# Octocopter camera drone for hire

**Who needs it and why**
- A rental firm lends aerial cameras to film and survey crews, often by the day. Its aircraft get hard landings and many different hands.
- It wants one octocopter with a steerable camera under the nose, live picture and telemetry, and room for other payloads.

**Volume and cost**
- 100 a year.
- Build cost at most €6,000 each; tooling at most €10,000 in all.

**Flight**
- Take-off mass at most 10 kg.
- Payload mounting rated for 5 kg, fitted payload included.
- Hover for 18 minutes on about 1,000 W with the standard payload.
- Land under control after one motor fails.
- At most 1.85 m across the turning propellers.

**Camera**
- Endless pan; tilt from level to straight down; 60°/s on both.
- At least 80 mm of free ground under the camera.
- Dry-weather flying, with dust and splashes kept out of the camera.

**Hard use**
- Survives landings at 1 m/s on firm ground.
- The firm's workshop changes an arm or leg with hand tools, without soldering.

**Must fit the firm's stock**
- Propellers: 15 x 5.5 in, 4 mm bore, two M3 screws 12 mm apart; 22 N and 0.5 N m at 6,000 rpm.
- Packs: 22.2 V, 10 Ah, 177 x 65 x 58 mm, 1.35 kg, XT90 plugs.
- Payload rails: 12 mm diameter, 155 mm between centres.
- Camera joint: three fingers, 3 mm thick at 6.3 mm pitch, M5 bolt.

## Design

**What the aircraft has to hold**

- Weight at the limit: 10 x 9.81 = 98 N, or 12.3 N a rotor. Full thrust is 8 x 22 = 176 N, 1.8 times that.
- Landing: I assume 3 g, so each of two legs takes 10 x 9.81 x 3 / 2 = 147 N. Stopping from 1 m/s at 3 g takes at least 1 / (2 x 3 x 9.81) = 0.017 m, and only 8 mm of rubber lies under the skid rods, so the real peak may be higher. It depends on the ground and needs a drop test.

**1. Eight rotors in one flat ring**

The alternative is four arms with a rotor above and below each. At 9 kg the stock propeller needs 0.25 N m at about 4,250 rpm, or 893 W for eight. With motors and controllers assumed 90 % efficient, that is 990 W. Stacked rotors work in each other's wash, which I estimate adds 28 % to the 555 W of ideal lifting power: 155 W at the shafts, and a draw of 1,165 W. The flat ring wins.

Opposite motors stand 1,270 mm apart. Neighbours are 486 mm apart, so the 381 mm propellers clear each other by 105 mm. The span over the tips is 1.65 m.

With one rotor dead, the other seven can still balance roll, pitch and yaw at 5.66 rotors' thrust: 5.66 x 22 = 124 N against 98 N.

**2. Two packs, in parallel**

Eighteen minutes at 1,000 W takes 300 Wh. One pack holds 222 Wh, which is too little; a third would bring the 9.0 kg aircraft to 10.35 kg. Two hold 444 Wh. Peak current is 8 x 17 = 136 A, so 68 A passes each 90 A plug.

**3. Straight carbon arms, clamped between two plates**

The arms are 25 x 23 mm tubes. Full thrust acts 519 mm outside the outer clamp: 22 x 0.519 = 11.4 N m, or 26 MPa on a 435 mm³ section. Aluminium tubes of that size would add 0.38 kg, over a third of the mass still free.

Two clamps 43 mm apart hold each root. The outer one takes 22 x 565 / 43 = 289 N. Folding hinges would pack smaller but put a wearing joint at this point, so the arms are fixed. A screw tip keys each end of the tube, which keeps the motor upright.

Spacers hold the plates apart, so a clamp seat 0.08 mm under the tube would bind it even with the bolts slack. The seats are therefore bored 0.08 mm over it, and tight bolts close them by bending the plates. At worst a leg's spacers hold one side of a clamp still, and the bolt on the other side bends each plate 0.08 mm over the 30 mm to the next spacer. For a strip 20 mm wide that takes 12 x 71,700 x 13.3 x 0.08 / 30³ = 34 N; an M3 bolt pulls about 1,000 N at 0.6 N m.

The hub is two 2 mm plates of 7075 aluminium, 35 mm apart, with no shell. That leaves it open to air and tools, and saves a large mould.

**4. A direct-drive motor built round its bearings**

A bought stator and magnet ring sit on our own base and bell. At 10 kg each rotor needs 0.5 x 12.3 / 22 = 0.28 N m, against 0.3 rated and 0.5 peak. Two 4 x 11 x 4 bearings carry the shaft. A clip under the lower one passes thrust to a shoulder in the base. Torque goes from the bell straight into the propeller screws.

**5. Fixed legs that unbolt**

Retracting legs would clear the picture but add drives to the parts that get hit. Each leg is a 25 mm tube splayed 16°, held by two M4 bolts 14 mm apart. The landing load acts 90 mm outside the pivot: 147 x 90 / 14 = 950 N on the locking bolt, shared by two cheeks. The skids end in rubber feet.

**6. Payload on rails in rubber**

Two 12 mm carbon rails hang in rubber grommets under the hub, and the tray hangs from the same rails. With 5 kg, centred, at the 3 g of a landing, each rail end sees 37 N on a 35 mm lever: 1,290 N mm, about 15 MPa. With all of it over one end of the tray, that doubles, still far below carbon tube's strength. Four stops screwed through the rails prevent sliding. Another payload bolts to the tray's four holes, 112 x 150 mm apart, in the carrier's place.

**7. A camera that pans without end**

Endless pan calls for a slip ring. It takes the middle of the spindle, so the motor goes beside it and drives through gears of 58 and 14 teeth: 0.015 x 4.14 = 0.062 N m before losses, 0.05 rated. Bringing the estimated 0.2 kg stage to 60°/s in 0.1 s needs about 0.001 N m plus friction. The index vane stands 24.5 mm from the pan axis and clears the pinion by 0.85 mm; at 24 mm it would leave 0.35 mm, less than the pinion's ±0.4 mm setting. Tilt is direct, with 0.03 N m; a 60 g head 10 mm out of balance needs 0.006 N m.

O-rings, a foam gasket and a split bung close the housing. The dome comes off with a 20° twist.

**8. Wiring that unplugs**

Eight controllers lie between the arm roots, round a central power board. Three phase wires run inside each arm and plug into its controller. Separate 5 V converters feed avionics and tip lights. The compass stands on a mast, away from the heavy leads.

**Making 100 a year**

- Five plate designs: laser-cut 7075, flat, with every feature cut through.
- Clamps, mounts, brackets and hangers: milled 6061, with few settings. Spacers, bases, bells and bushes: turned 6061. Flux rings and motor shafts: turned steel. Pan pinion: hobbed brass.
- Twelve housings and small parts: nylon powder printing. Twelve moulds would break the €10,000 tooling limit.
- Dome: polycarbonate sheet formed over a plug, with a 3° drafted skirt. Its neck is printed in clear resin.
- Feet: moulded EPDM.
- Bought: tubes, propellers, packs, motor kits, bearings, controllers, steppers, slip ring and radios.

**Assembly and service**

1. Build the motors, screw them to their mounts and clamp the mounts to the arms.
2. Fit the lower plate with clamps, leg brackets, hangers, power board and controllers.
3. Close the hub, slide each arm up to its key, plug it in and tighten four bolts.
4. Bolt on the legs, then the deck with masts and flight controller.
5. Build the camera and carrier, close the carrier with the tray, hold it and the four stops in place under the hub, slide the rails through and screw the stops.
6. Strap on the packs; fit the propellers last.

To change an arm, remove the packs, unplug the leads between deck and hub, lift the deck, unplug the arm's leads, slacken its four bolts and pull it out. A leg comes off with two bolts; on the one that carries the spare cable, the cable's tie is cut first.

**Check against the brief**

- Build cost: not costed. Flat plates and an open hub serve it. The parts list must be priced before release.
- Tooling: not costed. Printed housings serve it. Foot mould and dome plug must be quoted.
- Take-off mass: estimated at 9.0 kg with the standard payload, to be confirmed by weighing.
- 5 kg payload: the rails hold by calculation; tray and joints are to be tested. With both packs, the 10 kg limit leaves only about 2.8 kg for payload and rails in flight.
- Hover: to be tested. The rotors need an estimated 990 W and the electronics about 30 W more, so there is no real margin. At 10 kg the rotors alone take about 1,160 W, or 348 Wh in 18 minutes.
- One motor failed: to be tested. Thrust suffices on paper, but at 10 kg four motors run at 0.39 N m and a fifth at 0.33, above their rated 0.3. Their heating on the way down must be worked out.
- Span: met, 1.65 m.
- Pan and tilt travel: met, endless through the slip ring and 0 to 90° down. The knuckle is set plumb, as a sideways lean of 12° would slope the horizon by as much.
- Camera speed: to be tested.
- Ground under the camera: met, 103 mm. The spare modem lead ends at 110 mm; 35 mm longer, it would hang to 77 mm.
- Sealing: to be tested.
- Landing at 1 m/s: not shown. The peak load must be worked out from the give of legs and feet, and the feet thickened if it is above 3 g, before the drop test.
- Leg change: met, two bolts.
- Arm change: to be tested. Every arm lead unplugs, and with slack bolts the root clamps' seats are 0.08 mm wider than the tube. How freely the arms slide and how well tight bolts grip them are to be tested, and so is reaching the controllers' sockets between plates 35 mm apart.
- Stock propellers, packs, rails and camera joint: met, with screws 12 mm apart, 177 x 65 x 58 mm packs, rails 155 mm apart and fingers at 6.3 mm pitch.
- Live picture and telemetry: radios fitted; range and permitted bands (5 GHz, 915 MHz) are to be checked.

Weak spots that stay open:

- If one skid end takes a leg's whole load, the printed tee sees 147 x 0.22 = 32 N m. That is 28 MPa at its spigot root if cup and tube give no help. Printed nylon breaks near 48 MPa, so a landing above 5 g calls for an aluminium tee.
- The legs cross the sideways view. The dome's foam joint lies 5.5 to 7.5 mm above the tilt axis and crosses the upper part of a level picture.
- There is no roll axis, so the picture rolls with the aircraft. The buyer has yet to say whether this and the crossed views will do; if not, the legs must retract, the dome's joint rise and a roll axis be added.

design.py (build123d, millimetres) builds the pieces and their assembly, and ends with product, the parts list, where each made piece names the folder of its shop programs. Its other words: bodies: what moves as one, the first standing still; joins: how the copies of a body hold; joints: a tree, each at 0 in the pose drawn; couples: gears, screws, belts and cables; cables: drawn only; order: each copy with the way it comes from, and how far; show: about six seconds of the product at work; yearly: how many are made in a year; spec: the ratings, loads, sizes and flows of such a product; drives: what moves each axis; tools: tool points with their payload; balances: it walks, flies, swims or balances. Part 1 of 3:

FILE: design.py
"""Electric octocopter, 1270 between opposite motors, with an underslung pan-tilt dome camera. The nose points to -y."""

import math

from build123d import *


# Arms and hub. Heights in the hub count from the plane of the arms.
ARM_Z, MOTOR_RADIUS, TUBE_D, TUBE_WALL, TUBE_START = 364, 635, 25, 1, 62
ARM_ANGLES = [22.5 + 45 * k for k in range(8)]
BAY_ANGLES = [45 * k for k in range(8)]  # the bays between the arms
PLATE, HUB_GAP, HUB_APOTHEM = 2, 35, 119
HUB_FACE = HUB_GAP / 2 + PLATE
M2_HOLE, M25_HOLE, M3_HOLE, M4_HOLE, M5_HOLE = 2.2, 2.7, 3.2, 4.2, 5.3
CLAMP_RADII, CLAMP_W, CLAMP_T, CLAMP_BOLT, CLAMP_GAP = (70, 113), 39, 6, 16, 0.5
CLAMP_PLAY, KEY_W, KEY_X = 0.08, 3.1, -48  # the play is for slack bolts; a screw's tip keys each end of an arm tube
SPACER_RADIUS, SPACER_D, SPACER_THREAD = 119, 6, 9
ESC, ESC_START = (35, 20, 8), 78
BOARD_APOTHEM, BOARD_T, BOARD_LIFT, BOARD_SCREW_RADIUS = 50, 2, 4, 33
BOARD_TOP = -HUB_GAP / 2 + BOARD_LIFT + BOARD_T
PACK_PADS = {"plus": 3, "minus": 17, "apart": 8.6, "angle": 315}
PACK_LEAD_D, PACK_LEAD_Y, PACK_LEAD_ZS, TIE_W = 5.5, 8, (11, 1.8), 3.6
SENSOR_RADIUS, SENSOR_SCREW = 99, 13.5  # the current sensor
PAYLOAD_PADS, OUTLET_PITCH, LIGHT_SOCKET, AVIONICS_SOCKET = [(-13, 9), (-9, 13)], 5, 47, (0, 25)
FEED_HOLE, LINER = 40, (20, 8, 4)  # cable holes with their grommets, and the liners of the tubes' mouths
NOSE_W, NOSE_T, NOSE_Y, NOSE_PEG, BUTTON_AT, BUTTON_D = 40, 3, -126, (14, -116), (-11, 7), 7
DIPOLE, DIPOLE_AT, DIPOLE_SPLAY, DIPOLE_SOCKET = (4, 70), (9, -130, -6), 45, (8, 10)  # the control receiver's two aerials

# Motor mount, from the motor's axis and the arm's centre line.
SLEEVE_X, SLEEVE_R, SLEEVE_BLEND, CAP_LENGTH = (-68, -28), 14.5, 5.5, 39
EAR_Y, EAR_Z, EAR_SEAT, SPLIT = 19, 5.5, 5, 0.3
CAP_SCREWS = [(x, y) for x in (-62, -35) for y in (-15.5, 15.5)]
TRAY_PLAN, TRAY_Z, TRAY_WINDOW, TRAY_ROOT = [(-28, 22.5), (0, 26), (27, 22), (36, 10)], (4.5, 9), 20.5, -18.5
PAD_Z, PAD_AT, PAD_D = 13, (23, 17.5), 8
LIGHT_X, LIGHT_SIZE, LIGHT_SCREW, LIGHT_LED, LIGHT_PLUG = 28, (14, 20, 1), (2, 7), 2.5, -4.2
LIT_ARMS, RED_ARMS, ORANGE_ARM, SPARE_LEAD_ARMS = (1, 2, 3, 4, 6), (1, 2, 3), 3, (7, 8)

# Outrunner, 41 x 14 stator, from the underside of its base.
CAN_D, CAN_BORE, CAN_Z = 46, 44, (5.5, 27.5)
BASE_D, BASE_T, BASE_PCD, BASE_TUBE, BASE_H = 42, 4.5, 25, 14, 23
BASE_SEAT, BASE_BORE, VENT_RADIUS, VENT = 17, 9, 15.5, (11, 5.4)
STATOR_D, STATOR_Z, SLOTS, POLES = 40.6, (8, 22), 24, 22
MOTOR_BEARING = (4, 11, 4)
SHAFT_D, SHAFT_Z, SHAFT_FLAT, SHAFT_FLAT_LENGTH, SHAFT_GROOVE = 4, (-2, 38.5), 1.6, 4.5, (3.2, 0.65)
SHAFT_COLLAR, WAVE_WASHER, SPIGOT_D = 5.8, (4.1, 5.8, 0.6), 43  # the washer as fitted; it is 1.2 high when free
BELL_FLOOR, BELL_RIM, BELL_CROWN, BELL_HUB, BELL_TOP = 25.2, 28.5, 30, 20, 35
SET_SCREW_Z, PROP_SCREW, PRESS, BEARING_PRESS = 32.5, 6, 0.03, 0.012

# Propeller 15 x 5.5 in: radius, leading edge, trailing edge, blade angle, thickness, camber.
PROP_HUB, PROP_T, PROP_BORE, PROP_LAND, WASHER_T = 22, 4, 4.02, 0.5, 2
BLADE = [(7, 8, -8, 0, 3.2, 0), (14, 8, -8, 1, 3.2, 0), (24, 9, -10, 9, 3.1, 0.2), (36, 12, -15, 17, 3, 0.6),
         (50, 15, -20, 19, 2.9, 1.1), (66, 16, -22, 18, 2.8, 1.6), (85, 16, -22, 15, 2.6, 1.8), (105, 14, -21, 12, 2.4, 1.8),
         (125, 12, -19, 10, 2.2, 1.6), (145, 10, -17, 9, 2, 1.3), (163, 8, -15, 8, 1.8, 1), (178, 5, -13, 7, 1.6, 0.7),
         (190.5, -1, -11, 7, 1.3, 0.3)]
AEROFOIL = [(0, 0), (0.08, 0.6), (0.22, 0.95), (0.4, 1), (0.6, 0.8), (0.8, 0.45), (1, 0)]  # share of chord, share of thickness
PROP_ANGLES = (45, 100, 170, 30, 25, 15, 145, 135)

# Legs, along the leg from the skid's axis.
TRACK, SPLAY, LEG_LENGTH, FOOT_R, FOOT_Y = 382, 16, 328, 13, 220
SKID_D, SKID_WALL, SKID_LENGTH, SKID_SLEEVE_D, SKID_SLEEVE_LENGTH = 10, 2, 450, 16, 204
BUSH_FLANGE, BUSH_LENGTH, BUSH_SHANK, BUSH_BORE, FOOT_BORE = (17, 5), 12, 13.8, 10.2, 9
TEE_BARREL, TEE_SOCKET, TEE_BOLT, TEE_LUG, LEG_FOOT = (22, 50), (28.6, 25), 19, 14.5, 11
TEE_SPIGOT, TEE_HOLLOW = 66, (15, 32)  # the spigot inside the leg tube
SOCKET_D, SOCKET_Z, SOCKET_DEPTH, TONGUE, LOCK_BOLT = 28, (-66, -26), 35, (20, 12, 9), 14
BRACKET, BRACKET_SCREW, CHEEK, CHEEK_R, FORK_PLAY, FORK_ROOF = (28, 40, 6), (8, 15), 11.5, 8, 0.1, 4
COIL_TIE = (5, 13.4, 168)  # where the spare cable is tied to the right leg
PIVOT_X = TRACK / 2 - LEG_LENGTH * math.sin(math.radians(SPLAY))
PIVOT_DROP = ARM_Z - HUB_FACE - FOOT_R - LEG_LENGTH * math.cos(math.radians(SPLAY))
BRACKET_BOLTS = [(0, -PIVOT_DROP), (LOCK_BOLT * math.sin(math.radians(SPLAY)), -PIVOT_DROP - LOCK_BOLT * math.cos(math.radians(SPLAY)))]

# Deck, packs and masts.
DECK_LIFT, DECK_ANGLES = 7, (45, 135, 225, 315)
DECK_Z = ARM_Z + HUB_FACE + DECK_LIFT
DECK_TOP = DECK_Z + PLATE
DECK_PLAN = [(-98, -100), (-45, -100), (-22, -133), (56, -133), (70, -100), (98, -100), (98, 94), (-15, 94), (-28, 132), (-48, 132), (-61, 94), (-98, 94)]
DECK_HOLE = (0, 16)
PACK, PACK_X, PACK_Y, PACK_PAD = (65, 177, 58), 62, -22, 3
STRAP_YS, STRAP_W, STRAP_T = (-25, 48), 20, 1.5
MASTS, MAST_TOP, MAST_D = [(46, -122), (-38, 122)], 534, 4
MAST_FOOT, MAST_CAP, MAST_SOCKET, MAST_BORE, MAST_THREAD, MAST_LEAD = (14, 8, 26), (28, 2, 11), (14, 7), 4.1, 7, 7.5
MAST_KEY, PUCK_SCREW = 5, 9  # the screws that keep the compass's heading
AUTOPILOT, AUTOPILOT_Y, AUTOPILOT_PAD = (44, 84, 15), -46, 3

RAIL_X, RAIL_D, RAIL_LENGTH, HANGER_H = 77.5, 12, 320, 13.5
HANGER_W, HANGER_T, HANGER_RING, HANGER_BORE, HANGER_SCREW, HANGER_THREAD = 26, 6, 21, 16, 9.2, (5, 6)
HUB_HANGER_YS, TRAY_HANGER_YS, TRAY_EAR = (-45, 45), (-80, 80), 20
GROMMET_LIP, STOP_D, STOP_BOSS = 1.5, 19, (8, 13)  # the stops on the rails
RAIL_Z = ARM_Z - HUB_FACE - HANGER_H
CARRIER_TOP = RAIL_Z - HANGER_H - PLATE
CARRIER_W, CARRIER_YS, CARRIER_Z, CARRIER_R, WALL = 128, (-66, 100), 230, 14, 2
CARRIER_SCREWS = [(x, y) for x in (-56, 56) for y in (-58, 92)]
TRAY_HOLE, SUPPLY_FEED, FEED_PLUG = (35, 15), (20, -83), (-4, -112, 331)
NETWORK_HOLE, CARRIER_LEAD = 16, (76, 300)  # an RJ45 plug passes; a split grommet then closes the hole
SUPPLY, SUPPLY_Y, SUPPLY_SCREW = (104, 24, 23), -83, 44
COMPUTER, COMPUTER_Y, COMPUTER_SCREW, COMPUTER_LIFT = (84, 100, 36), 10, (48, 40), 8
MODEM, MODEM_AT, MODEM_LID_SCREW = (67, 70, 30), (-42, -15), (28, 29.5)
MODEM_SCREWS, MODEM_LEAD = [(-50, -42), (-22, -42), (-50, 6), (-22, 6)], (-36, -18)
LINK, LINK_Y, LINK_LID_H, LINK_BEVEL = (294, 80, 32), 102, 10, 7
LINK_SCREWS = [(x, y) for x in (-40, 40) for y in (74, 88)]
LINK_LID_SCREWS, LINK_LEAD = [(x, y) for x in (-130, 0, 130) for y in (-27, 27)], (-116, 0)
INJECTOR, INJECTOR_AT, INJECTOR_SCREWS, INJECTOR_LEAD = (58, 40, 34), (72, 12), [(-22, 14), (22, 14)], (118, 8)
RADIO, RADIO_AT, RADIO_SCREW, WHIP_LENGTH = (22, 70, 44), (-75, -7, 278), (25, 12), 160
WHIPS = [((-1, -35, 0), -1, 35), ((-3, 35, -14), 1, 19)]  # socket on the radio, the way it faces along y, lean

# Camera, from its knuckle. The fingers are those of the action-camera mount: 3 thick, 6.3 apart, M5.
CAMERA_AT, CAMERA_LEAN, CAMERA_TILT = (0, -120, 259), 0, 30
FINGER_Y, FINGER_T, FINGER_PITCH, FINGER_R, PLINTH = -22, 3, 6.3, 7.5, 3
COLLAR_R, COLLAR_Z, CEILING, COLLAR_SEAT = (35, 33.5), (-14, -41), -17, 33.1
NECK_R, NECK_WALL, NECK_BEAD, BULB_R, DOME_Z = 31.5, 1.5, -66, 43, -115
NECK_SEAL, NECK_SEAL_Z, NECK_GROOVE = (63, 2), -32, (33.05, 2.8)
DOME_R, DOME_SKIRT, DOME_DRAFT, FLANGE_R, CUFF_R = 41, 4, 3, 43.5, (43.8, 45)
LUG_R, LUG_W, LUG_T, LUG_STOP, LUG_RAMP, DETENT = 41.7, 14, 2.5, 3, (5, 1.3), (1, 2.2, 0.4)  # the dome's bayonet; the detent's place, width and height
BAYONET, NOTCH_END = 20, 35  # degrees: the turn that locks the dome, and how far its notches then reach past the lugs' middles
GASKET_BORE, GASKET_T, GASKET_FITTED = 80, 3, 2
COLLAR_SCREW_Z, THIRDS, COLLAR_BOSS, INDEX_VANE = -22.5, (90, 210, 330), (23, 7, 10), (4, 3, 15.5)
SPINDLE_PILOT, SPINDLE_SCREW, SPINDLE_END, SPINDLE_GROOVE, CIRCLIP_T = 12, 9.8, -36.2, (14.3, 1.1), 1
SPINDLE_SEAL, SPINDLE_STEP, BUNG = (24, 1.5), 1.2, (10, 3)
SLIP_RING, SLIP_RING_TOP, SLIP_ROTOR, FORK_Z, FORK_T, FORK_SCREWS = (12.4, 19.5), -20, (5, 4, 4.5), -41, 2.5, [(-5, -17), (5, -17)]
PAN_BEARING, PAN_BEARING_ZS, TILT_BEARING = (15, 24, 5), (-27.5, -33.5), (8, 16, 5)
MODULE, PAN_TEETH, GEAR_SHIFT, BACKLASH, GEAR_W = 0.5, (58, 14), 0.3, 0.05, 3.5  # the spindle's gear and the pan wheel
WHEEL_Y, WHEEL_Z, WHEEL_H, MESH_SETTING, PAN_SHAFT, PAN_FLAT = MODULE * sum(PAN_TEETH) / 2, -20.5, 4, 0.4, (3, 26), 1.2
DRUM_R, DRUM_Z, PLATFORM_T, CHEEK_X, HEAD_R, HEAD_X = 28.8, (-34, -72), 3, (19, 23), 34, 18
PAN_MOTOR_SCREW, TILT_MOTOR_SCREW, SENSOR_Y, PIN_D, PIN_BORE = 7, 18.5, -24.5, TILT_BEARING[0], 6
GIMBAL_BOARD, GIMBAL_BOARD_Z, GIMBAL_SCREW, DRUM_WINDOW = (36, 40, 1.6), -66, (14.5, 10), (-68, -49)
GIMBAL_SOCKETS = {"imager": (-11, -1), "computer": (-1, -1), "tilt": (10.5, -1), "pan": (-11, 1), "sensor": (11, 1)}  # x, and the edge that each faces
IMAGER, IMAGER_SCREW, LEAD_GROOVE = 22, (10, 6), 2.2
TILT_SHAFT, TILT_FLAT, HUB_SCREW_X, HUB_WALL, STOP_R = 4, 1.5, 15.5, 4, 16
GLUE, PRINTED_PLAY, SQUEEZE = 0.05, 0.15, 0.25  # a side: in bonded seats, in printed ones, and what rubber is squeezed by
WASHER_M25, WASHER_M3, WASHER_M5 = (2.7, 6, 0.5), (3.2, 7, 0.5), (5.3, 10, 1)

UP, DOWN = (Align.CENTER, Align.CENTER, Align.MIN), (Align.CENTER, Align.CENTER, Align.MAX)
FLIP, TO_X, TO_Y, TO_FRONT = Rot(180, 0, 0), Rot(0, 90, 0), Rot(-90, 0, 0), Rot(90, 0, 0)


def polar(radius, angle, aside=0):
    c, s = math.cos(math.radians(angle)), math.sin(math.radians(angle))
    return radius * c - aside * s, radius * s + aside * c


def corners(x, y):
    return [(-x, -y), (x, -y), (x, y), (-x, y)]


def half_section(*points):
    """The closed (radius, z) outline of a round piece."""
    with BuildSketch(Plane.XZ) as section:
        Polygon(*points, align=None)
    return section.sketch


CLAMP_BOLTS = [polar(r, a, side * CLAMP_BOLT) for a in ARM_ANGLES for r in CLAMP_RADII for side in (-1, 1)]
CLAMP_SCREWS = [polar(r, a) for r in CLAMP_RADII for a in ARM_ANGLES]
SPACERS = [polar(SPACER_RADIUS, a) for a in BAY_ANGLES]
DECK_SCREWS = [polar(SPACER_RADIUS, a) for a in DECK_ANGLES]
BOARD_SCREWS = [polar(BOARD_SCREW_RADIUS, a) for a in ARM_ANGLES[::2]]
PACK_HOLES = [polar(PACK_PADS[pole], PACK_PADS["angle"], side * PACK_PADS["apart"] / 2) for side in (-1, 1) for pole in ("plus", "minus")]
SENSOR_SCREWS = [polar(SENSOR_RADIUS, PACK_PADS["angle"], side * SENSOR_SCREW) for side in (-1, 1)]
BRACKET_SCREWS = [(side * PIVOT_X + x, y) for side in (1, -1) for x, y in corners(*BRACKET_SCREW)]
HUB_HANGERS = [(x, y) for x in (-RAIL_X, RAIL_X) for y in HUB_HANGER_YS]
TRAY_HANGERS = [(x, y) for x in (-RAIL_X, RAIL_X) for y in TRAY_HANGER_YS]
HUB_HANGER_SCREWS = [(x + side * HANGER_SCREW, y) for x, y in HUB_HANGERS for side in (-1, 1)]
TRAY_HANGER_SCREWS = [(x + side * HANGER_SCREW, y) for x, y in TRAY_HANGERS for side in (-1, 1)]
SUPPLY_SCREWS = [(x, SUPPLY_Y) for x in (-SUPPLY_SCREW, SUPPLY_SCREW)]
STOP_Y, STOP_LENGTH = (TRAY_HANGER_YS[1] + HUB_HANGER_YS[1]) / 2, TRAY_HANGER_YS[1] - HUB_HANGER_YS[1] - HANGER_T - 2 * GROMMET_LIP
RADIO_SCREWS = [(side * RADIO_SCREW[0], RADIO_SCREW[1]) for side in (-1, 1)]
INJECTOR_HOLES = [(INJECTOR_AT[0] + x, INJECTOR_AT[1] + y) for x, y in INJECTOR_SCREWS]
PUCK_SCREWS = [(-PUCK_SCREW, 0), (PUCK_SCREW, 0)]
COMPUTER_SCREWS = [(x, COMPUTER_Y + y) for x, y in corners(*COMPUTER_SCREW)]
MOTOR_SCREWS = [polar(BASE_PCD / 2, a) for a in (45, 135, 225, 315)]
PROP_SCREWS = [(-PROP_SCREW, 0), (PROP_SCREW, 0)]
LIGHT_SCREWS = [(LIGHT_SCREW[0], side * LIGHT_SCREW[1]) for side in (-1, 1)]
SPINDLE_SCREWS = [polar(SPINDLE_SCREW, a) for a in THIRDS]
GEAR_TOP = CEILING - SPINDLE_STEP
GASKET_SEAT = DOME_Z + DOME_SKIRT + NECK_WALL + GASKET_FITTED
HUB_SEATS = ((1, TILT_FLAT), (-1, PIN_D / 2))  # side of the head, and where its set screw bears


# ---------------------------------------------------------------- hub

def hub_outline():
    with BuildSketch() as outline:
        RegularPolygon(HUB_APOTHEM, 8, major_radius=False)
        fillet(outline.vertices(), 16)
        with Locations(*CLAMP_BOLTS, *CLAMP_SCREWS, *SPACERS, *BRACKET_SCREWS):
            Circle(M3_HOLE / 2, mode=Mode.SUBTRACT)
    return outline.sketch


def make_lower_plate():
    with BuildPart() as plate:
        extrude(hub_outline(), PLATE)
        with BuildSketch():
            Circle(FEED_HOLE / 2)  # the payload's feed goes down here
            for angle in (67.5, 112.5, 247.5, 292.5):
                with Locations(polar(91, angle)):
                    SlotOverall(28, 14, rotation=angle)
            with PolarLocations(58, 8):
                SlotOverall(16, 8, rotation=90)
            with Locations(*BOARD_SCREWS, *HUB_HANGER_SCREWS, (-NOSE_PEG[0], NOSE_PEG[1]), NOSE_PEG):
                Circle(M3_HOLE / 2)
        extrude(amount=PLATE, mode=Mode.SUBTRACT)
    return plate.part


def make_upper_plate():
    with BuildPart() as plate:
        extrude(hub_outline(), PLATE)
        with BuildSketch() as windows:
            RegularPolygon(BOARD_APOTHEM + 2, 8, major_radius=False, rotation=22.5)  # the power board lifts out here
            fillet(windows.vertices(), 6)
            with PolarLocations(91, 8, start_angle=ARM_ANGLES[0]):
                SlotOverall(28, 14)
            with Locations(*SENSOR_SCREWS):
                Circle(M2_HOLE / 2)
        extrude(amount=PLATE, mode=Mode.SUBTRACT)
    return plate.part


def make_root_clamp():
    """Half a clamp, about the tube's axis (x). It is screwed to its plate; the halves stand apart, so that the bolts squeeze the tube."""
    with BuildPart() as clamp:
        with BuildSketch(Plane.YZ) as face:
            with Locations((0, CLAMP_GAP / 2)):
                Rectangle(CLAMP_W, (HUB_GAP - CLAMP_GAP) / 2, align=(Align.CENTER, Align.MIN))
            Circle((TUBE_D + CLAMP_PLAY) / 2, mode=Mode.SUBTRACT)
            fillet(face.vertices(), 0.5)
        extrude(amount=CLAMP_T / 2, both=True)
        with Locations((0, -CLAMP_BOLT), (0, CLAMP_BOLT)):
            Cylinder(M3_HOLE / 2, HUB_GAP / 2, align=UP, mode=Mode.SUBTRACT)
        Hole(1.5)  # M3
    return clamp.part


def make_hub_spacer():
    with BuildPart() as spacer:
        Cylinder(SPACER_D / 2, HUB_GAP, align=UP)
        chamfer(spacer.edges().filter_by(GeomType.CIRCLE), 0.3)
        for end in (Location(), Pos(0, 0, HUB_GAP) * FLIP):
            with Locations(end):
                Cylinder(1.5, SPACER_THREAD, align=UP, mode=Mode.SUBTRACT)  # M3
                Cylinder(1.25, SPACER_THREAD + 2, align=UP, mode=Mode.SUBTRACT)
    return spacer.part


def make_deck_spacer():
    with BuildPart() as spacer:
        Cylinder(SPACER_D / 2, DECK_LIFT, align=UP)
        chamfer(spacer.edges().filter_by(GeomType.CIRCLE), 0.3)
        Hole(M3_HOLE / 2)
    return spacer.part


def dipole_place(side):
    """From the hub's centre; z runs down and outward along the aerial."""
    return Pos(side * DIPOLE_AT[0], *DIPOLE_AT[1:]) * Rot(0, side * (180 - DIPOLE_SPLAY), 0)


def make_nose_panel():
    """Stands between the plates, round the front spacer; two pegs clock it. Two sockets on its face hold the dipoles at right angles to each other."""
    with BuildPart() as panel:
        with BuildSketch():
            with Locations((0, NOSE_Y)):
                Rectangle(NOSE_W, NOSE_T, align=(Align.CENTER, Align.MIN))
            with Locations((0, -SPACER_RADIUS)):
                Circle(5)
        extrude(amount=HUB_GAP - 0.2)
        for side in (-1, 1):
            with Locations((side * NOSE_PEG[0], NOSE_PEG[1])):
                Cylinder(M3_HOLE / 2 - 0.1, PLATE, align=DOWN)
                with Locations((0, -3)):
                    Box(6, 11, 3, align=UP)
        with Locations((0, -SPACER_RADIUS)):
            Hole(SPACER_D / 2 + 0.2)
        with Locations(Pos(BUTTON_AT[0], NOSE_Y, HUB_GAP / 2 + BUTTON_AT[1]) * TO_Y):
            Cylinder(BUTTON_D / 2 + 0.2, NOSE_T, align=UP, mode=Mode.SUBTRACT)
        for side in (-1, 1):
            with Locations(Pos(0, 0, HUB_GAP / 2) * dipole_place(side)):
                Box(DIPOLE_SOCKET[0] - 1, DIPOLE_SOCKET[0], DIPOLE_SOCKET[1], align=UP)
                with Locations((0, 0, 2)):
                    Cylinder(DIPOLE[0] / 2 + PRINTED_PLAY, DIPOLE_SOCKET[1], align=UP, mode=Mode.SUBTRACT)
                Cylinder(1.5, 2, align=UP, mode=Mode.SUBTRACT)
    return panel.part


def make_power_board():
    with BuildPart() as board:
        with BuildSketch():
            RegularPolygon(BOARD_APOTHEM, 8, major_radius=False, rotation=22.5)
            for places, d in ((BOARD_SCREWS, M3_HOLE), (PACK_HOLES, 4.4), (PAYLOAD_PADS, 1.75)):
                with Locations(*places):
                    Circle(d / 2, mode=Mode.SUBTRACT)
        extrude(amount=BOARD_T)
    return board.part


# ---------------------------------------------------------------- arm tip

def sleeve_section():
    """Half of the clamp on the tube's end, with its two ears."""
    with BuildSketch(Plane.YZ.offset(SLEEVE_X[0])) as section:
        Circle(SLEEVE_R)
        Rectangle(2 * EAR_Y, 2 * EAR_Z)
        fillet([v for v in section.vertices() if v.Y > 1 and abs(v.X) < SLEEVE_R], SLEEVE_BLEND)
        with Locations((0, SPLIT)):
            Rectangle(2 * EAR_Y, SLEEVE_R, align=(Align.CENTER, Align.MIN), mode=Mode.INTERSECT)
        Circle(TUBE_D / 2, mode=Mode.SUBTRACT)
        fillet(section.vertices().group_by(Axis.Y)[0], 0.5)
    return section.sketch


def tray_outline():
    with BuildSketch() as outline:
        Polygon(*[(x, -y) for x, y in TRAY_PLAN], *TRAY_PLAN[::-1], align=None)
        fillet([v for v in outline.vertices() if v.X > SLEEVE_X[1]], 5)
    return outline.sketch


def tray_window():
    """Open to the tube's bore, for the wires; the tube butts on the ledges at its sides."""
    with BuildSketch() as window:
        Circle(TRAY_WINDOW)
        Rectangle(1 - SLEEVE_X[1], TUBE_D - 2 * TUBE_WALL, align=(Align.MAX, Align.CENTER))
        fillet([v for v in window.vertices() if v.X < 0 and abs(v.Y) > 1], 3.5)
    return window.sketch


def make_motor_mount():
    with BuildPart() as mount:
        extrude(Plane.XY.offset(SPLIT) * tray_outline(), PAD_Z - SPLIT)
        for z, align in ((TRAY_Z[0], Align.MAX), (TRAY_Z[1], Align.MIN)):
            with Locations((TRAY_ROOT, 0, z)):
                Box(60, 60, 10, align=(Align.MIN, Align.CENTER, align), mode=Mode.SUBTRACT)
        with Locations(*[(PAD_AT[0], side * PAD_AT[1], TRAY_Z[1]) for side in (-1, 1)]):
            Cylinder(PAD_D / 2, PAD_Z - TRAY_Z[1], align=UP)
        extrude(sleeve_section(), SLEEVE_X[1] - SLEEVE_X[0])
        extrude(tray_window(), SLEEVE_R, mode=Mode.SUBTRACT)
        with Locations(*corners(*PAD_AT)):
            Hole(1.5)  # M3
        with Locations(*[(LIGHT_X + x, y) for x, y in LIGHT_SCREWS]):
            Hole(1)  # M2
        with Locations(*[(x, y, EAR_SEAT) for x, y in CAP_SCREWS]):
            Hole(M25_HOLE / 2)
            Cylinder(2.5, 6, align=UP, mode=Mode.SUBTRACT)
        with Locations((KEY_X, 0)):
            Hole(1.5)  # M3
    return mount.part


def make_mount_cap():
    with BuildPart() as cap:
        extrude(sleeve_section(), CAP_LENGTH)
        with Locations(*CAP_SCREWS):
            Hole(1.25)  # M2.5
    return cap.part


def vents():
    with BuildSketch() as slots:
        with PolarLocations(VENT_RADIUS, 4):
            SlotOverall(*VENT, rotation=90)
    return slots.sketch


def make_motor_plate():
    with BuildPart() as plate:
        with BuildSketch() as outline:
            RectangleRounded(2 * PAD_AT[0] + 9, 2 * PAD_AT[1] + 9, 4.5)
            Circle(CAN_D / 2 + 2)
            fillet([v for v in outline.vertices() if 1 < abs(v.X) < 15], 6)
            Circle(5.5, mode=Mode.SUBTRACT)
            with Locations(*corners(*PAD_AT), *MOTOR_SCREWS):
                Circle(M3_HOLE / 2, mode=Mode.SUBTRACT)
        extrude(amount=PLATE)
        extrude(vents(), PLATE, mode=Mode.SUBTRACT)
    return plate.part


def make_light_board():
    with BuildPart() as board:
        with BuildSketch():
            Rectangle(*LIGHT_SIZE[:2])
            with Locations(*LIGHT_SCREWS):
                Circle(M2_HOLE / 2, mode=Mode.SUBTRACT)
        extrude(amount=LIGHT_SIZE[2])
    return board.part


def make_light_lens():
    with BuildPart() as lens:
        for radius, mode in ((3.9, Mode.ADD), (2.9, Mode.SUBTRACT)):
            with BuildSketch(Plane.XZ) as section:
                Rectangle(radius, 5 + radius, align=Align.MIN)
                fillet(section.vertices().group_by(Axis.X)[-1].sort_by(Axis.Y)[-1], radius - 0.2)
            revolve(mode=mode)
    return lens.part


# ---------------------------------------------------------------- motor and propeller

def make_motor_base():
    seat, width, tube = (MOTOR_BEARING[1] - BEARING_PRESS) / 2, MOTOR_BEARING[2], BASE_TUBE / 2
    with BuildPart() as base:
        revolve(half_section(
            (seat, 0.3), (seat + 0.3, 0), (BASE_D / 2 - 0.5, 0), (BASE_D / 2, 0.5), (BASE_D / 2, BASE_T - 0.5), (BASE_D / 2 - 0.5, BASE_T),
            (BASE_SEAT / 2, BASE_T), (BASE_SEAT / 2, STATOR_Z[0]), (tube, STATOR_Z[0]), (tube, BASE_H - 0.3), (tube - 0.3, BASE_H),
            (seat + 0.3, BASE_H), (seat, BASE_H - 0.3), (seat, BASE_H - width), (BASE_BORE / 2, BASE_H - width), (BASE_BORE / 2, width), (seat, width)))
        extrude(vents(), BASE_T, mode=Mode.SUBTRACT)
        with Locations(*MOTOR_SCREWS):
            Hole(1.5)  # M3 on a 25 circle, the standard motor face
    return base.part


def make_stator():
    """Wound stack: yoke, coils and pole shoes."""
    low, high = STATOR_Z
    with BuildPart() as stator:
        with BuildSketch(Plane.XY.offset(low)):
            Circle(12.5)
            with PolarLocations(STATOR_D / 2 - 0.1, SLOTS):
                Rectangle(1.4, 4, align=(Align.MAX, Align.CENTER))
        extrude(amount=high - low)
        with BuildSketch(Plane.XY.offset(low - 2.2)):
            with PolarLocations(15.6, SLOTS):
                Trapezoid(4.2, 7.2, 84, rotation=90)
        extrude(amount=high - low + 4.4)
        Hole(BASE_TUBE / 2 + 0.02)
    return stator.part


def make_magnet_ring():
    outer = CAN_BORE / 2 - 0.02
    with BuildPart() as ring:
        with BuildSketch(Plane.XY.offset(STATOR_Z[0])):
            Circle(outer)
            Circle(STATOR_D / 2 + 0.4, mode=Mode.SUBTRACT)
            with PolarLocations(outer - 0.4, POLES):
                Rectangle(2, 1, align=(Align.MAX, Align.CENTER), mode=Mode.SUBTRACT)
        extrude(amount=STATOR_Z[1] - STATOR_Z[0])
    return ring.part


def make_flux_ring():
    """The magnets stop on the shoulder in its bore, level with the stator."""
    (low, high), outer, seat, spigot = CAN_Z, CAN_D / 2, CAN_BORE / 2, SPIGOT_D / 2
    with BuildPart() as ring:
        revolve(half_section((seat + 0.3, low), (outer - 0.2, low), (outer, low + 0.2), (outer, high - 0.2), (outer - 0.2, high), (spigot + 0.3, high),
                             (spigot, high - 0.3), (spigot, STATOR_Z[1]), (seat, STATOR_Z[1]), (seat, low + 0.3)))
    return ring.part


def bell_windows():
    with BuildSketch() as windows:
        Circle(CAN_BORE / 2 - 2)
        Circle(BELL_HUB / 2 + 1.5, mode=Mode.SUBTRACT)
        with PolarLocations(0, 3):
            Rectangle(CAN_D, 4, mode=Mode.SUBTRACT)
        fillet(windows.vertices(), 2.6)
    return windows.sketch


def make_bell():
    spigot, hub, bore = SPIGOT_D / 2 - 0.02, BELL_HUB / 2, (SHAFT_D - PRESS) / 2
    with BuildPart() as bell:
        revolve(half_section(
            (bore, BELL_FLOOR + 0.4), (bore + 0.4, BELL_FLOOR), (spigot - 0.3, BELL_FLOOR), (spigot, BELL_FLOOR + 0.3),
            (spigot, CAN_Z[1]), (CAN_D / 2, CAN_Z[1]), (CAN_D / 2, BELL_RIM - 0.5), (CAN_D / 2 - 0.5, BELL_RIM),
            (hub, BELL_CROWN), (hub, BELL_TOP - 0.3), (hub - 0.3, BELL_TOP), (bore, BELL_TOP)))
        extrude(bell_windows(), BELL_TOP, mode=Mode.SUBTRACT)
        with Locations(*PROP_SCREWS):
            Hole(1.5)  # M3, 12 apart, the standard propeller face
        with Locations(Pos(0, 0, SET_SCREW_Z) * TO_Y):
            Cylinder(1.5, hub + 1, align=UP, mode=Mode.SUBTRACT)  # M3
    return bell.part


def shaft_blank(stock=0):
    """The bell is pressed down to the collar; collar and clip groove alone set the room of the wave washer. stock: for grinding, a side."""
    (low, high), (groove, wide), seat, under = SHAFT_Z, SHAFT_GROOVE, SHAFT_D / 2 + stock, BASE_H + WAVE_WASHER[2]
    with BuildPart() as shaft:
        revolve(half_section((0, low), (SHAFT_D / 2 - 0.3, low), (seat, low + 0.3 + stock), (seat, -wide), (groove / 2, -wide), (groove / 2, 0), (seat, 0),  # DIN 6799 groove
                             (seat, under), (SHAFT_COLLAR / 2, under), (SHAFT_COLLAR / 2, BELL_FLOOR), (seat, BELL_FLOOR),
                             (seat, high - 0.3 - stock), (SHAFT_D / 2 - 0.3, high), (0, high)))
    return shaft.part


def make_motor_shaft():
    with BuildPart() as shaft:
        add(shaft_blank())
        with Locations((0, SHAFT_FLAT + 1, SET_SCREW_Z)):
            Box(SHAFT_D, 2, SHAFT_FLAT_LENGTH, mode=Mode.SUBTRACT)
    return shaft.part


def blade_line(row, side):
    """Points from leading to trailing edge: on the back (side 1), the face (-1) or the camber line (0)."""
    x, lead, trail, angle, thick, camber = row
    points = []
    for along, share in AEROFOIL:
        y = lead + along * (trail - lead)
        middle = PROP_T / 2 + y * math.tan(math.radians(angle)) + 4 * camber * along * (1 - along)
        points.append((y, middle + side * (PROP_LAND + share * (thick - PROP_LAND)) / 2))
    return points


def propeller_blank():
    """Hub and two blades, turning anticlockwise. A stock size in pressed carbon-epoxy, bought balanced."""
    with BuildPart() as blade:
        for row in BLADE:
            with BuildSketch(Plane.YZ.offset(row[0])):
                with BuildLine():
                    back, face = Spline(*blade_line(row, 1)), Spline(*blade_line(row, -1)[::-1])
                    Line(back @ 1, face @ 0)
                    Line(face @ 1, back @ 0)
                make_face()
        loft()
    with BuildPart() as propeller:
        Cylinder(PROP_HUB / 2, PROP_T, align=UP)
        with PolarLocations(0, 2):
            add(blade.part)
    return propeller.part


def make_propeller_ccw():
    with BuildPart() as propeller:
        add(propeller_blank())
        Hole(PROP_BORE / 2)
        with Locations(*PROP_SCREWS):
            Hole(M3_HOLE / 2)
    return propeller.part


def make_propeller_cw():
    with BuildPart() as propeller:
        add(make_propeller_ccw())
        mirror(about=Plane.XZ, mode=Mode.REPLACE)
    return propeller.part


def make_propeller_washer():
    with BuildPart() as washer:
        Cylinder(BELL_HUB / 2, WASHER_T, align=UP)
        with Locations(*PROP_SCREWS):
            Hole(M3_HOLE / 2)
    return washer.part


# ---------------------------------------------------------------- legs

def make_leg_bracket():
    """A fork under the hub, screwed to four spacers that tie it to both plates; the upper bolt is the pivot, the lower one locks the splay."""
    length, width, thick = BRACKET
    with BuildPart() as bracket:
        with BuildSketch(Plane.XZ) as cheek:
            Rectangle(length, thick + 4, align=(Align.CENTER, Align.MAX))
            with Locations(BRACKET_BOLTS[1]):
                Circle(CHEEK_R)
            make_hull(cheek.edges())
        extrude(amount=CHEEK, both=True)
        Box(length, width, thick, align=DOWN)
        fillet(bracket.edges().filter_by(Axis.Z).filter_by(lambda e: abs(e.center().Y) > CHEEK + 1), 3)
        with Locations((0, 0, -FORK_ROOF)):
            Box(length, TONGUE[1] + FORK_PLAY, 50, align=DOWN, mode=Mode.SUBTRACT)
        with Locations(*corners(*BRACKET_SCREW)):
            Hole(M3_HOLE / 2)
        with Locations(*[Pos(x, 0, z) * TO_Y for x, z in BRACKET_BOLTS]):
            Hole(M4_HOLE / 2)
    return bracket.part


def make_leg_socket():
    (low, high), (across, thick, top), bore = SOCKET_Z, TONGUE, TUBE_D / 2 + 0.05
    with BuildPart() as socket:
        revolve(half_section(
            (0, top), (across / 2 - 3, top), (across / 2, top - 3), (across / 2, high), (SOCKET_D / 2 - 2, high), (SOCKET_D / 2, high - 2),
            (SOCKET_D / 2, low + 0.4), (SOCKET_D / 2 - 0.4, low), (bore + 0.4, low), (bore, low + 0.4), (bore, low + SOCKET_DEPTH),
            (10, low + SOCKET_DEPTH), (10, low + SOCKET_DEPTH + 1), (0, low + SOCKET_DEPTH + 1)))
        with Locations(*[(0, side * (thick / 2 + 5), high) for side in (-1, 1)]):
            Box(across, 10, top - high, align=UP, mode=Mode.SUBTRACT)
        with Locations(TO_Y, Pos(0, 0, -LOCK_BOLT) * TO_Y):
            Hole(M4_HOLE / 2)
    return socket.part


def make_tee():
    """A closed barrel on the sleeve. The leg tube is bonded over a long spigot, which takes the skid's moment; a cup rings the tube's end, and a bolt crosses both."""
    (barrel, length), (socket, height), (hollow, floor) = TEE_BARREL, TEE_SOCKET, TEE_HOLLOW
    seat, spigot = TUBE_D / 2 + PRINTED_PLAY, TUBE_D / 2 - TUBE_WALL - PRINTED_PLAY
    with BuildPart() as tee:
        with Locations(TO_Y):
            Cylinder(barrel / 2, length)
        chamfer(tee.edges().filter_by(GeomType.CIRCLE), 1)
        revolve(half_section((0, -4), (barrel / 2 - 2, -4), (socket / 2, 8), (socket / 2, height - 0.8), (socket / 2 - 0.8, height), (0, height)))
        with Locations(Pos(0, 0, TEE_BOLT) * TO_X):
            Cylinder(4, 2 * TEE_LUG)
        with Locations((0, 0, LEG_FOOT)):
            Cylinder(seat, height, align=UP, mode=Mode.SUBTRACT)
        revolve(half_section((0, LEG_FOOT), (spigot, LEG_FOOT), (spigot, TEE_SPIGOT - 2), (spigot - 1, TEE_SPIGOT), (hollow / 2 + 1.5, TEE_SPIGOT), (hollow / 2 - 3, floor), (0, floor)))
        with Locations(TO_Y):
            Hole(SKID_SLEEVE_D / 2 + PRINTED_PLAY)
        with Locations(*[way * Pos(0, 0, length / 2) for way in (TO_Y, TO_FRONT)]):
            Cone(SKID_SLEEVE_D / 2, SKID_SLEEVE_D / 2 + 0.7, 0.7, align=DOWN, mode=Mode.SUBTRACT)
        with Locations(Pos(0, 0, TEE_BOLT) * TO_X):
            Hole(1.7)
    return tee.part


def make_skid_bush():
    (flange, thick), shank = BUSH_FLANGE, BUSH_SHANK / 2
    with BuildPart() as bush:
        revolve(half_section((BUSH_BORE / 2, -BUSH_LENGTH), (shank - 0.5, -BUSH_LENGTH), (shank, 0.5 - BUSH_LENGTH), (shank, 0), (flange / 2, 0),
                             (flange / 2, thick - 1.5), (flange / 2 - 1.5, thick), (BUSH_BORE / 2 + 0.8, thick), (BUSH_BORE / 2, thick - 0.8)))
    return bush.part


def make_foot():
    """A grooved rubber ball, pushed onto the skid rod along -z."""
    with BuildPart() as foot:
        with BuildSketch(Plane.XZ):
            Circle(FOOT_R)
            Polygon((0, -17), (7, -17), (8.5, -8), (0, -8), align=None)
            with Locations(*[polar(FOOT_R, a) for a in (-22, 22)]):
                Circle(1.3, mode=Mode.SUBTRACT)
            split(bisect_by=Plane.YZ)
        revolve()
        with Locations((0, 0, SKID_LENGTH / 2 - FOOT_Y)):
            Cylinder(FOOT_BORE / 2, 2 * FOOT_R, align=DOWN, mode=Mode.SUBTRACT)
    return foot.part


# ---------------------------------------------------------------- deck

def make_deck():
    with BuildPart() as deck:
        with BuildSketch() as plan:
            Polygon(*DECK_PLAN, align=None)
            fillet(plan.vertices(), 8)
            for side in (-1, 1):
                with Locations(*[(side * (PACK_X + PACK[0] / 2 + 4), y) for y in STRAP_YS]):
                    RectangleRounded(8, STRAP_W + 6, 2, mode=Mode.SUBTRACT)
                with Locations(*[(side * (PACK_X - PACK[0] / 2 - 2), y) for y in STRAP_YS]):
                    SlotOverall(STRAP_W + 6, 4, rotation=90, mode=Mode.SUBTRACT)
            with Locations(DECK_HOLE):
                Circle(FEED_HOLE / 2, mode=Mode.SUBTRACT)
            with Locations((-PACK_X, 0), (PACK_X, 0)):
                RectangleRounded(30, 100, 8, mode=Mode.SUBTRACT)
            with Locations((0, 62)):
                SlotOverall(40, 26, rotation=90, mode=Mode.SUBTRACT)
            with Locations(*DECK_SCREWS, *MASTS):
                Circle(M3_HOLE / 2, mode=Mode.SUBTRACT)
            with Locations(*[(x + MAST_KEY, y) for x, y in MASTS]):
                Circle(M2_HOLE / 2, mode=Mode.SUBTRACT)
        extrude(amount=PLATE)
    return deck.part


def make_pack_pad():
    """Carries the pack all round the head of a deck screw, which lies in one of its notches."""
    x, y = DECK_SCREWS[-1]
    with BuildPart() as pad:
        with BuildSketch():
            with Locations((0, PACK_Y + 4)):
                RectangleRounded(PACK[0] - 9, 160, 5)
            with Locations(*[(side * (x - PACK_X + 4), y) for side in (-1, 1)]):
                SlotOverall(16, 8, mode=Mode.SUBTRACT)
        extrude(amount=PACK_PAD)
    return pad.part


def make_damping_pad():
    with BuildPart() as pad:
        with BuildSketch():
            RectangleRounded(AUTOPILOT[0] - 4, AUTOPILOT[1] - 8, 4)
        extrude(amount=AUTOPILOT_PAD)
    return pad.part


def make_mast_foot():
    flange, stem, height = MAST_FOOT
    with BuildPart() as foot:
        revolve(half_section((0, 0), (flange / 2, 0), (flange / 2, 2), (stem / 2, 6), (stem / 2, height - 0.5), (stem / 2 - 0.5, height), (0, height)))
        Cylinder(1.5, MAST_THREAD, align=UP, mode=Mode.SUBTRACT)  # M3
        Cylinder(1.25, height, align=UP, mode=Mode.SUBTRACT)
        with Locations((0, 0, height)):
            Cylinder(MAST_BORE / 2, MAST_SOCKET[0], align=DOWN, mode=Mode.SUBTRACT)
        with Locations((MAST_KEY, 0)):
            Hole(1)  # M2
    return foot.part


def make_mast_cap():
    across, thick, height = MAST_CAP
    with BuildPart() as cap:
        revolve(half_section((0, 0), (across / 2, 0), (across / 2, 0.8 - thick), (across / 2 - 1, -thick), (5.5, -thick), (3.2, -height), (0, -height)))
        with Locations((0, 0, -height)):
            Cylinder(MAST_BORE / 2, MAST_SOCKET[1], align=UP, mode=Mode.SUBTRACT)
        with Locations((0, MAST_LEAD)):
            Hole(1.25)  # for the antenna's lead
        with Locations(*PUCK_SCREWS):
            Hole(M2_HOLE / 2)
    return cap.part


# ---------------------------------------------------------------- payload

def make_rail_hanger():
    with BuildPart() as hanger:
        with BuildSketch(Plane.XZ):
            Polygon((-HANGER_W / 2, 0), (HANGER_W / 2, 0), (HANGER_RING / 2, HANGER_H), (-HANGER_RING / 2, HANGER_H), align=None)
            with Locations((0, HANGER_H)):
                Circle(HANGER_RING / 2)
            with Locations((0, HANGER_H)):
                Circle(HANGER_BORE / 2, mode=Mode.SUBTRACT)
        extrude(amount=HANGER_T / 2, both=True)
        with Locations((-HANGER_SCREW, 0), (HANGER_SCREW, 0)):
            Cylinder(1.5, HANGER_THREAD[0], align=UP, mode=Mode.SUBTRACT)  # M3
            Cylinder(1.25, HANGER_THREAD[1], align=UP, mode=Mode.SUBTRACT)
    return hanger.part


def make_rail_stop():
    """Fills the gap between a hanger of the hub and one of the tray, and is screwed through the rail (y): neither rail nor tray can slide."""
    boss, reach = STOP_BOSS
    with BuildPart() as stop:
        with Locations(TO_Y):
            Cylinder(STOP_D / 2, STOP_LENGTH)
        chamfer(stop.edges().filter_by(GeomType.CIRCLE), 0.5)
        with Locations(Pos(STOP_D / 2, 0, 0) * TO_X):
            Cylinder(boss / 2, STOP_D / 2 + reach, align=DOWN)
        with Locations(TO_Y):
            Hole(RAIL_D / 2 + PRINTED_PLAY)
        with Locations(*[way * Pos(0, 0, STOP_LENGTH / 2) for way in (TO_Y, TO_FRONT)]):
            Cone(RAIL_D / 2, RAIL_D / 2 + 0.8, 0.8, align=DOWN, mode=Mode.SUBTRACT)
        with Locations(TO_X):
            Hole(1.15)
            Cylinder(M3_HOLE / 2, STOP_D, align=UP, mode=Mode.SUBTRACT)
    return stop.part


def make_payload_tray():
    """Hangs on the rails and closes the carrier."""
    front, rear = TRAY_HANGER_YS[0] - TRAY_EAR / 2 - 7, CARRIER_YS[1] + 4
    with BuildPart() as tray:
        with BuildSketch() as plan:
            with Locations((0, (front + rear) / 2)):
                Rectangle(CARRIER_W + 6, rear - front)
            with Locations(*[(0, y) for y in TRAY_HANGER_YS]):
                Rectangle(2 * RAIL_X + HANGER_W + 4, TRAY_EAR)
            fillet(plan.vertices(), 3)
            with Locations(TRAY_HOLE):
                Circle(10, mode=Mode.SUBTRACT)
            with Locations(SUPPLY_FEED):
                Circle(7, mode=Mode.SUBTRACT)
            with Locations(*[(x, 55) for x in (-36, -18, 0, 18, 36)]):
                SlotOverall(44, 7, rotation=90, mode=Mode.SUBTRACT)  # vents
            with Locations(*TRAY_HANGER_SCREWS, *CARRIER_SCREWS, *SUPPLY_SCREWS):
                Circle(M3_HOLE / 2, mode=Mode.SUBTRACT)
        extrude(amount=PLATE)
    return tray.part


def finger(height):
    """One finger of the knuckle, about its bolt; it reaches to that height."""
    with BuildSketch(Plane.XZ) as outline:
        Circle(FINGER_R)
        with Locations((0, height / 2)):
            Rectangle(2 * FINGER_R, abs(height))
        Circle(M5_HOLE / 2, mode=Mode.SUBTRACT)
    return outline.sketch


def make_carrier():
    """An open tub for the computer, with a beam at its front for the camera."""
    (front, rear), (_, camera_y, camera_z) = CARRIER_YS, CAMERA_AT
    beam_z, beam_end, floor = camera_z + 9, camera_y + FINGER_Y - 8, CARRIER_Z + WALL
    with BuildPart() as carrier:
        for inset, z, mode in ((0, CARRIER_Z, Mode.ADD), (WALL, floor, Mode.SUBTRACT)):
            with BuildSketch(Plane.XY.offset(z)):
                with Locations((0, (front + rear) / 2)):
                    RectangleRounded(CARRIER_W - 2 * inset, rear - front - 2 * inset, CARRIER_R - inset)
            extrude(amount=CARRIER_TOP - z, mode=mode)
        with Locations(*[(x, y, CARRIER_TOP) for x, y in CARRIER_SCREWS]):
            Cylinder(4.8, 14, align=DOWN)
            Cylinder(2, 7, align=DOWN, mode=Mode.SUBTRACT)  # for M3 inserts
        with Locations(*[(x, y, floor) for x, y in COMPUTER_SCREWS]):
            Cylinder(3.5, COMPUTER_LIFT, align=UP)
            Cylinder(1.15, COMPUTER_LIFT, align=UP, mode=Mode.SUBTRACT)
        with BuildSketch(Plane.XY.offset(beam_z)) as beam:
            Polygon((-12, beam_end), (12, beam_end), (30, front), (-30, front), align=None)
            fillet(beam.vertices().group_by(Axis.Y)[0], 4)
        extrude(amount=4)
        with BuildSketch(Plane.YZ.offset(-9), Plane.YZ.offset(9)):
            Polygon((beam_end + 1, beam_z + 4), (front, beam_z + 4), (front, beam_z + 22), (beam_end + 10, beam_z + 14), align=None)
        extrude(amount=2, both=True)
        with Locations((-9, front + WALL + 5, floor), (9, front + WALL + 5, floor)):
            Box(4, 10, CARRIER_TOP - floor, align=UP)  # these ribs and the lip carry the beam's moment to floor and tray
        with Locations((0, front + WALL + 5, CARRIER_TOP)):
            Box(2 * CARRIER_SCREWS[-1][0] - 6, 10, 3, align=DOWN)
        for side in (-1, 1):
            extrude(Pos(0, camera_y + FINGER_Y + side * FINGER_PITCH / 2, camera_z) * finger(9), FINGER_T / 2, both=True)
        with Locations(*[(x, y, CARRIER_Z) for x, y in MODEM_SCREWS + LINK_SCREWS]):
            Cylinder(1.6, WALL, align=UP, mode=Mode.SUBTRACT)
        with Locations((*MODEM_LEAD, CARRIER_Z)):
            Cylinder(5, WALL, align=UP, mode=Mode.SUBTRACT)
        with Locations(Pos(0, front, camera_z + 1) * TO_Y, Pos(-24, front, 284) * TO_Y, Pos(-CARRIER_W / 2, RADIO_AT[1], 288) * TO_X, Pos(-CARRIER_W / 2, -20, 248) * TO_X):
            Cylinder(4.5, 2 * WALL + 1, mode=Mode.SUBTRACT)  # leads of camera, supply, radio and modem
        with Locations(Pos(-CARRIER_W / 2, *CARRIER_LEAD) * TO_X):
            Cylinder(NETWORK_HOLE / 2, 2 * WALL + 1, mode=Mode.SUBTRACT)
        with Locations(*[Pos(-CARRIER_W / 2, RADIO_AT[1] + y, RADIO_AT[2] + z) * TO_X for y, z in RADIO_SCREWS]):
            Cylinder(1.7, WALL, align=UP, mode=Mode.SUBTRACT)
        with BuildSketch(Plane.XZ.offset(-rear)):
            with Locations((0, 268)):
                with GridLocations(12, 1, 7, 1):
                    SlotOverall(40, 5, rotation=90)  # vents
        extrude(amount=WALL, mode=Mode.SUBTRACT)
    return carrier.part


def make_modem_case():
    """Open below; its top lies on the carrier's floor."""
    width, length, height = MODEM
    inside = height - 2 * WALL
    screws = [(x - MODEM_AT[0], y - MODEM_AT[1], -WALL) for x, y in MODEM_SCREWS]
    with BuildPart() as case:
        with BuildSketch():
            RectangleRounded(width, length, 4)
        extrude(amount=WALL - height)
        with BuildSketch(Plane.XY.offset(-WALL)):
            RectangleRounded(width - 2 * WALL, length - 2 * WALL, 2)
        extrude(amount=-inside, mode=Mode.SUBTRACT)
        with Locations(*[(x, y, -WALL) for x, y in corners(*MODEM_LID_SCREW)]):
            Cylinder(4, inside, align=DOWN)
        with Locations(*[(x, y, WALL - height) for x, y in corners(*MODEM_LID_SCREW)]):
            Cylinder(1.15, 9, align=UP, mode=Mode.SUBTRACT)
        with Locations(*screws):
            Cylinder(3.5, 6, align=DOWN)
            Cylinder(1.15, 13, mode=Mode.SUBTRACT)
        with Locations((MODEM_LEAD[0] - MODEM_AT[0], MODEM_LEAD[1] - MODEM_AT[1])):
            Cylinder(5, WALL, align=DOWN, mode=Mode.SUBTRACT)
        with Locations(Pos(-width / 2, 18, -18) * TO_X, Pos(width / 2, -15, -16) * TO_X, Pos(0, length / 2, -20) * TO_Y):
            Cylinder(4.5, 2 * WALL + 1, mode=Mode.SUBTRACT)
    return case.part


def make_modem_lid():
    with BuildPart() as lid:
        with BuildSketch():
            RectangleRounded(*MODEM[:2], 4)
        extrude(amount=WALL)
        chamfer(lid.edges().group_by(Axis.Z)[0], 1)
        with Locations((0, 0, WALL)):
            Box(MODEM[0] - 2 * WALL - 0.6, 44, 1.5, align=UP)  # locates the lid and carries the modem
        with Locations(*corners(*MODEM_LID_SCREW)):
            Hole(1.6)
        with Locations((26, 5)):
            Hole(2)
    return lid.part


def link_body(inset):
    """The long white box, or the room in it; its top is at z = 0."""
    length, width, height = LINK
    with BuildPart() as body:
        with BuildSketch(Plane.XY.offset(-inset)) as plan:
            Rectangle(length - 2 * inset, width - 2 * inset)
            chamfer(plan.vertices(), 12 - 0.6 * inset)
        extrude(amount=2 * inset - height)
        chamfer(body.edges().group_by(Axis.Z)[0] + body.edges().group_by(Axis.Z)[-1], LINK_BEVEL - 0.6 * inset)
    return body.part

def make_link_case():
    height = LINK[2]
    with BuildPart() as case:
        add(link_body(0))
        add(link_body(WALL), mode=Mode.SUBTRACT)
        split(bisect_by=Plane.XY.offset(-LINK_LID_H), keep=Keep.BOTTOM)
        with Locations(*[(x, y, 1 - height) for x, y in LINK_LID_SCREWS]):
            Cylinder(4.5, height - LINK_LID_H - 1, align=UP)
        with Locations(*[(x, y, -LINK_LID_H - WALL) for x, y in LINK_LID_SCREWS]):
            Hole(1.6)
            Cylinder(3.2, height, align=DOWN, mode=Mode.SUBTRACT)
        with Locations(INJECTOR_LEAD):
            Hole(NETWORK_HOLE / 2)
        with Locations(*INJECTOR_HOLES):
            Hole(1.7)
    return case.part


def make_link_lid():
    bosses = [*LINK_LID_SCREWS, *[(x, y - LINK_Y) for x, y in LINK_SCREWS]]
    with BuildPart() as lid:
        add(link_body(0))
        add(link_body(WALL), mode=Mode.SUBTRACT)
        split(bisect_by=Plane.XY.offset(-LINK_LID_H))
        with Locations(*[(x, y, -1) for x, y in bosses]):
            Cylinder(3.5, LINK_LID_H - 1, align=DOWN)
        with Locations(*[(x, y, -1.5) for x, y in LINK_LID_SCREWS]):
            Cylinder(1.15, LINK_LID_H, align=DOWN, mode=Mode.SUBTRACT)
        with Locations(*bosses[len(LINK_LID_SCREWS):]):
            Hole(1.15)
        with Locations(*[(x, side * (LINK[1] / 2 - WALL - 0.9), -LINK_LID_H - 2) for x in (-70, 70) for side in (-1, 1)]):
            Box(40, 1.4, 7, align=UP)  # tabs that locate the case
        with Locations(LINK_LEAD):
            Hole(NETWORK_HOLE / 2)
    return lid.part


# ---------------------------------------------------------------- camera

def make_camera_housing():
    (wide, narrow), (top, bottom), bore, seat = COLLAR_R, COLLAR_Z, NECK_R + 0.2, WASHER_M25[1] / 2 + 0.2
    with BuildPart() as housing:
        revolve(half_section((0, top), (wide, top), (wide, COLLAR_SCREW_Z - 6), (narrow, bottom), (bore + 0.5, bottom), (bore, bottom + 0.5), (bore, CEILING), (0, CEILING)))
        fillet(housing.edges().filter_by(GeomType.CIRCLE).group_by(Axis.Z)[-1], 3)
        with Locations((0, 0, NECK_SEAL_Z)):
            Cylinder(*NECK_GROOVE, mode=Mode.SUBTRACT)
        with BuildSketch(Plane.XY.offset(top)):
            Circle(wide - 3)
            with Locations((0, FINGER_Y)):
                Rectangle(36, 24, mode=Mode.INTERSECT)
        extrude(amount=PLINTH)
        for step in (-1, 0, 1):
            extrude(Pos(0, FINGER_Y + step * FINGER_PITCH) * finger(top), FINGER_T / 2, both=True)
        with BuildSketch(Plane.XY.offset(CEILING)):
            with Locations(*[Rot(0, 0, a) * Pos(COLLAR_BOSS[0], 0) for a in THIRDS]):
                Rectangle(10, COLLAR_BOSS[1], align=(Align.MIN, Align.CENTER))
            Circle(NECK_R - NECK_WALL - 0.2, mode=Mode.INTERSECT)
        extrude(amount=-COLLAR_BOSS[2])
        with Locations((0, SENSOR_Y, CEILING)):
            Box(*INDEX_VANE, align=DOWN)  # the pan sensor sees it once a turn
        Hole(SPINDLE_PILOT / 2 + PRINTED_PLAY)
        with Locations(*[(x, y, top) for x, y in SPINDLE_SCREWS]):
            CounterBoreHole(M25_HOLE / 2 + 0.1, seat, WASHER_M25[2])
        with Locations(*[Rot(0, 0, a) * Pos(COLLAR_SEAT, 0, COLLAR_SCREW_Z) * TO_X for a in THIRDS]):
            Cylinder(seat, 3, align=UP, mode=Mode.SUBTRACT)
            Cylinder(M25_HOLE / 2 + 0.1, 6, mode=Mode.SUBTRACT)
            Cylinder(0.85, COLLAR_SEAT - COLLAR_BOSS[0], align=DOWN, mode=Mode.SUBTRACT)
    return housing.part


def bulb_section(inset):
    with BuildSketch(Plane.XZ) as section:
        with Locations((0, DOME_Z)):
            Circle(BULB_R - inset)
            Rectangle(2 * (NECK_R - inset), CEILING - DOME_Z, align=(Align.CENTER, Align.MIN))
        fillet([v for v in section.vertices() if DOME_Z + 1 < v.Y < NECK_BEAD], 50 + inset)
        with Locations((0, GASKET_SEAT)):
            Rectangle(BULB_R, -DOME_Z, align=Align.MIN, mode=Mode.INTERSECT)
    return section.sketch


def bayonet_lug():
    """At +x in the cuff. The dome's flange climbs the ramp against the gasket, drops over the detent and ends at the stop."""
    (ramp, drop), (at, wide, high), half = LUG_RAMP, DETENT, LUG_W / 2
    with BuildPart() as lug:
        with BuildSketch(Plane(origin=(LUG_R - 2, 0, DOME_Z + DOME_SKIRT), x_dir=(0, 1, 0), z_dir=(1, 0, 0))):
            Polygon((-half, -LUG_T), (half + LUG_STOP, -LUG_T), (half + LUG_STOP, NECK_WALL - 0.1), (half, NECK_WALL - 0.1), (half, 0),
                    (at + wide / 2, 0), (at, high), (at - wide / 2, 0), (ramp - half, 0), (-half, -drop), align=None)
        extrude(amount=6)
        Cylinder(CUFF_R[0] + 0.3, -3 * DOME_Z, mode=Mode.INTERSECT)
        Hole(LUG_R, -2 * DOME_Z)
    return lug.part


def make_cover_neck():
    """Three lugs in its cuff carry the dome's flange."""
    (bore, outside), ledge, seat, lug = CUFF_R, DOME_Z + DOME_SKIRT, GASKET_BORE / 2, bayonet_lug()
    with BuildPart() as neck:
        revolve(bulb_section(0))
        chamfer(neck.edges().filter_by(GeomType.CIRCLE).group_by(Axis.Z)[-1], 0.7)
        with Locations((0, 0, NECK_BEAD)):
            Cylinder(NECK_R + 0.7, 1.6)
        revolve(bulb_section(NECK_WALL), mode=Mode.SUBTRACT)
        revolve(half_section((bore, ledge - LUG_T), (outside - 0.4, ledge - LUG_T), (outside, ledge - 1), (outside, GASKET_SEAT), (seat - 2, GASKET_SEAT + 12.5),
                             (seat - 1.5, GASKET_SEAT + 9), (seat, GASKET_SEAT), (bore, GASKET_SEAT)))
        with Locations(*[Rot(0, 0, a) for a in THIRDS]):
            add(lug)
        with Locations(*[Rot(0, 0, a) * Pos(NECK_R, 0, COLLAR_SCREW_Z) * TO_X for a in THIRDS]):
            Cylinder(M25_HOLE / 2 + 0.1, 6, mode=Mode.SUBTRACT)
    return neck.part


def dome_body(radius):
    """Half a ball, crown up about its centre, on a drafted skirt."""
    height = DOME_SKIRT + NECK_WALL
    with BuildPart() as body:
        Sphere(radius)
        split(bisect_by=Plane.XY)
        Cone(radius + height * math.tan(math.radians(DOME_DRAFT)), radius, height, align=DOWN)
    return body.part


def make_dome():
    """Three wide notches in its flange pass the neck's lugs and end at their stops; three narrow ones then sit on the detents."""
    near, far, (at, wide, _) = LUG_R - 3, FLANGE_R + 3, DETENT
    with BuildPart() as dome:
        with BuildSketch(Plane.XY.offset(-DOME_SKIRT)):
            Circle(FLANGE_R)
            with Locations(*[Rot(0, 0, -a) for a in THIRDS]):
                Polygon((far, -LUG_W / 2), (near, -LUG_W / 2), polar(near, -NOTCH_END), polar(far, -NOTCH_END), align=None, mode=Mode.SUBTRACT)
                with Locations((FLANGE_R, -at)):
                    Rectangle(6, wide + 0.4, mode=Mode.SUBTRACT)
            Circle(LUG_R - 0.25)
        extrude(amount=-NECK_WALL)
        add(dome_body(DOME_R))
        add(dome_body(DOME_R - NECK_WALL), mode=Mode.SUBTRACT)
    return dome.part


def make_dome_gasket():
    with BuildPart() as gasket:
        Cylinder(FLANGE_R, GASKET_T, align=UP)
        Hole(GASKET_BORE / 2)
    return gasket.part


def tip_radius(teeth, shift):
    return MODULE * (teeth / 2 + 1 + shift)
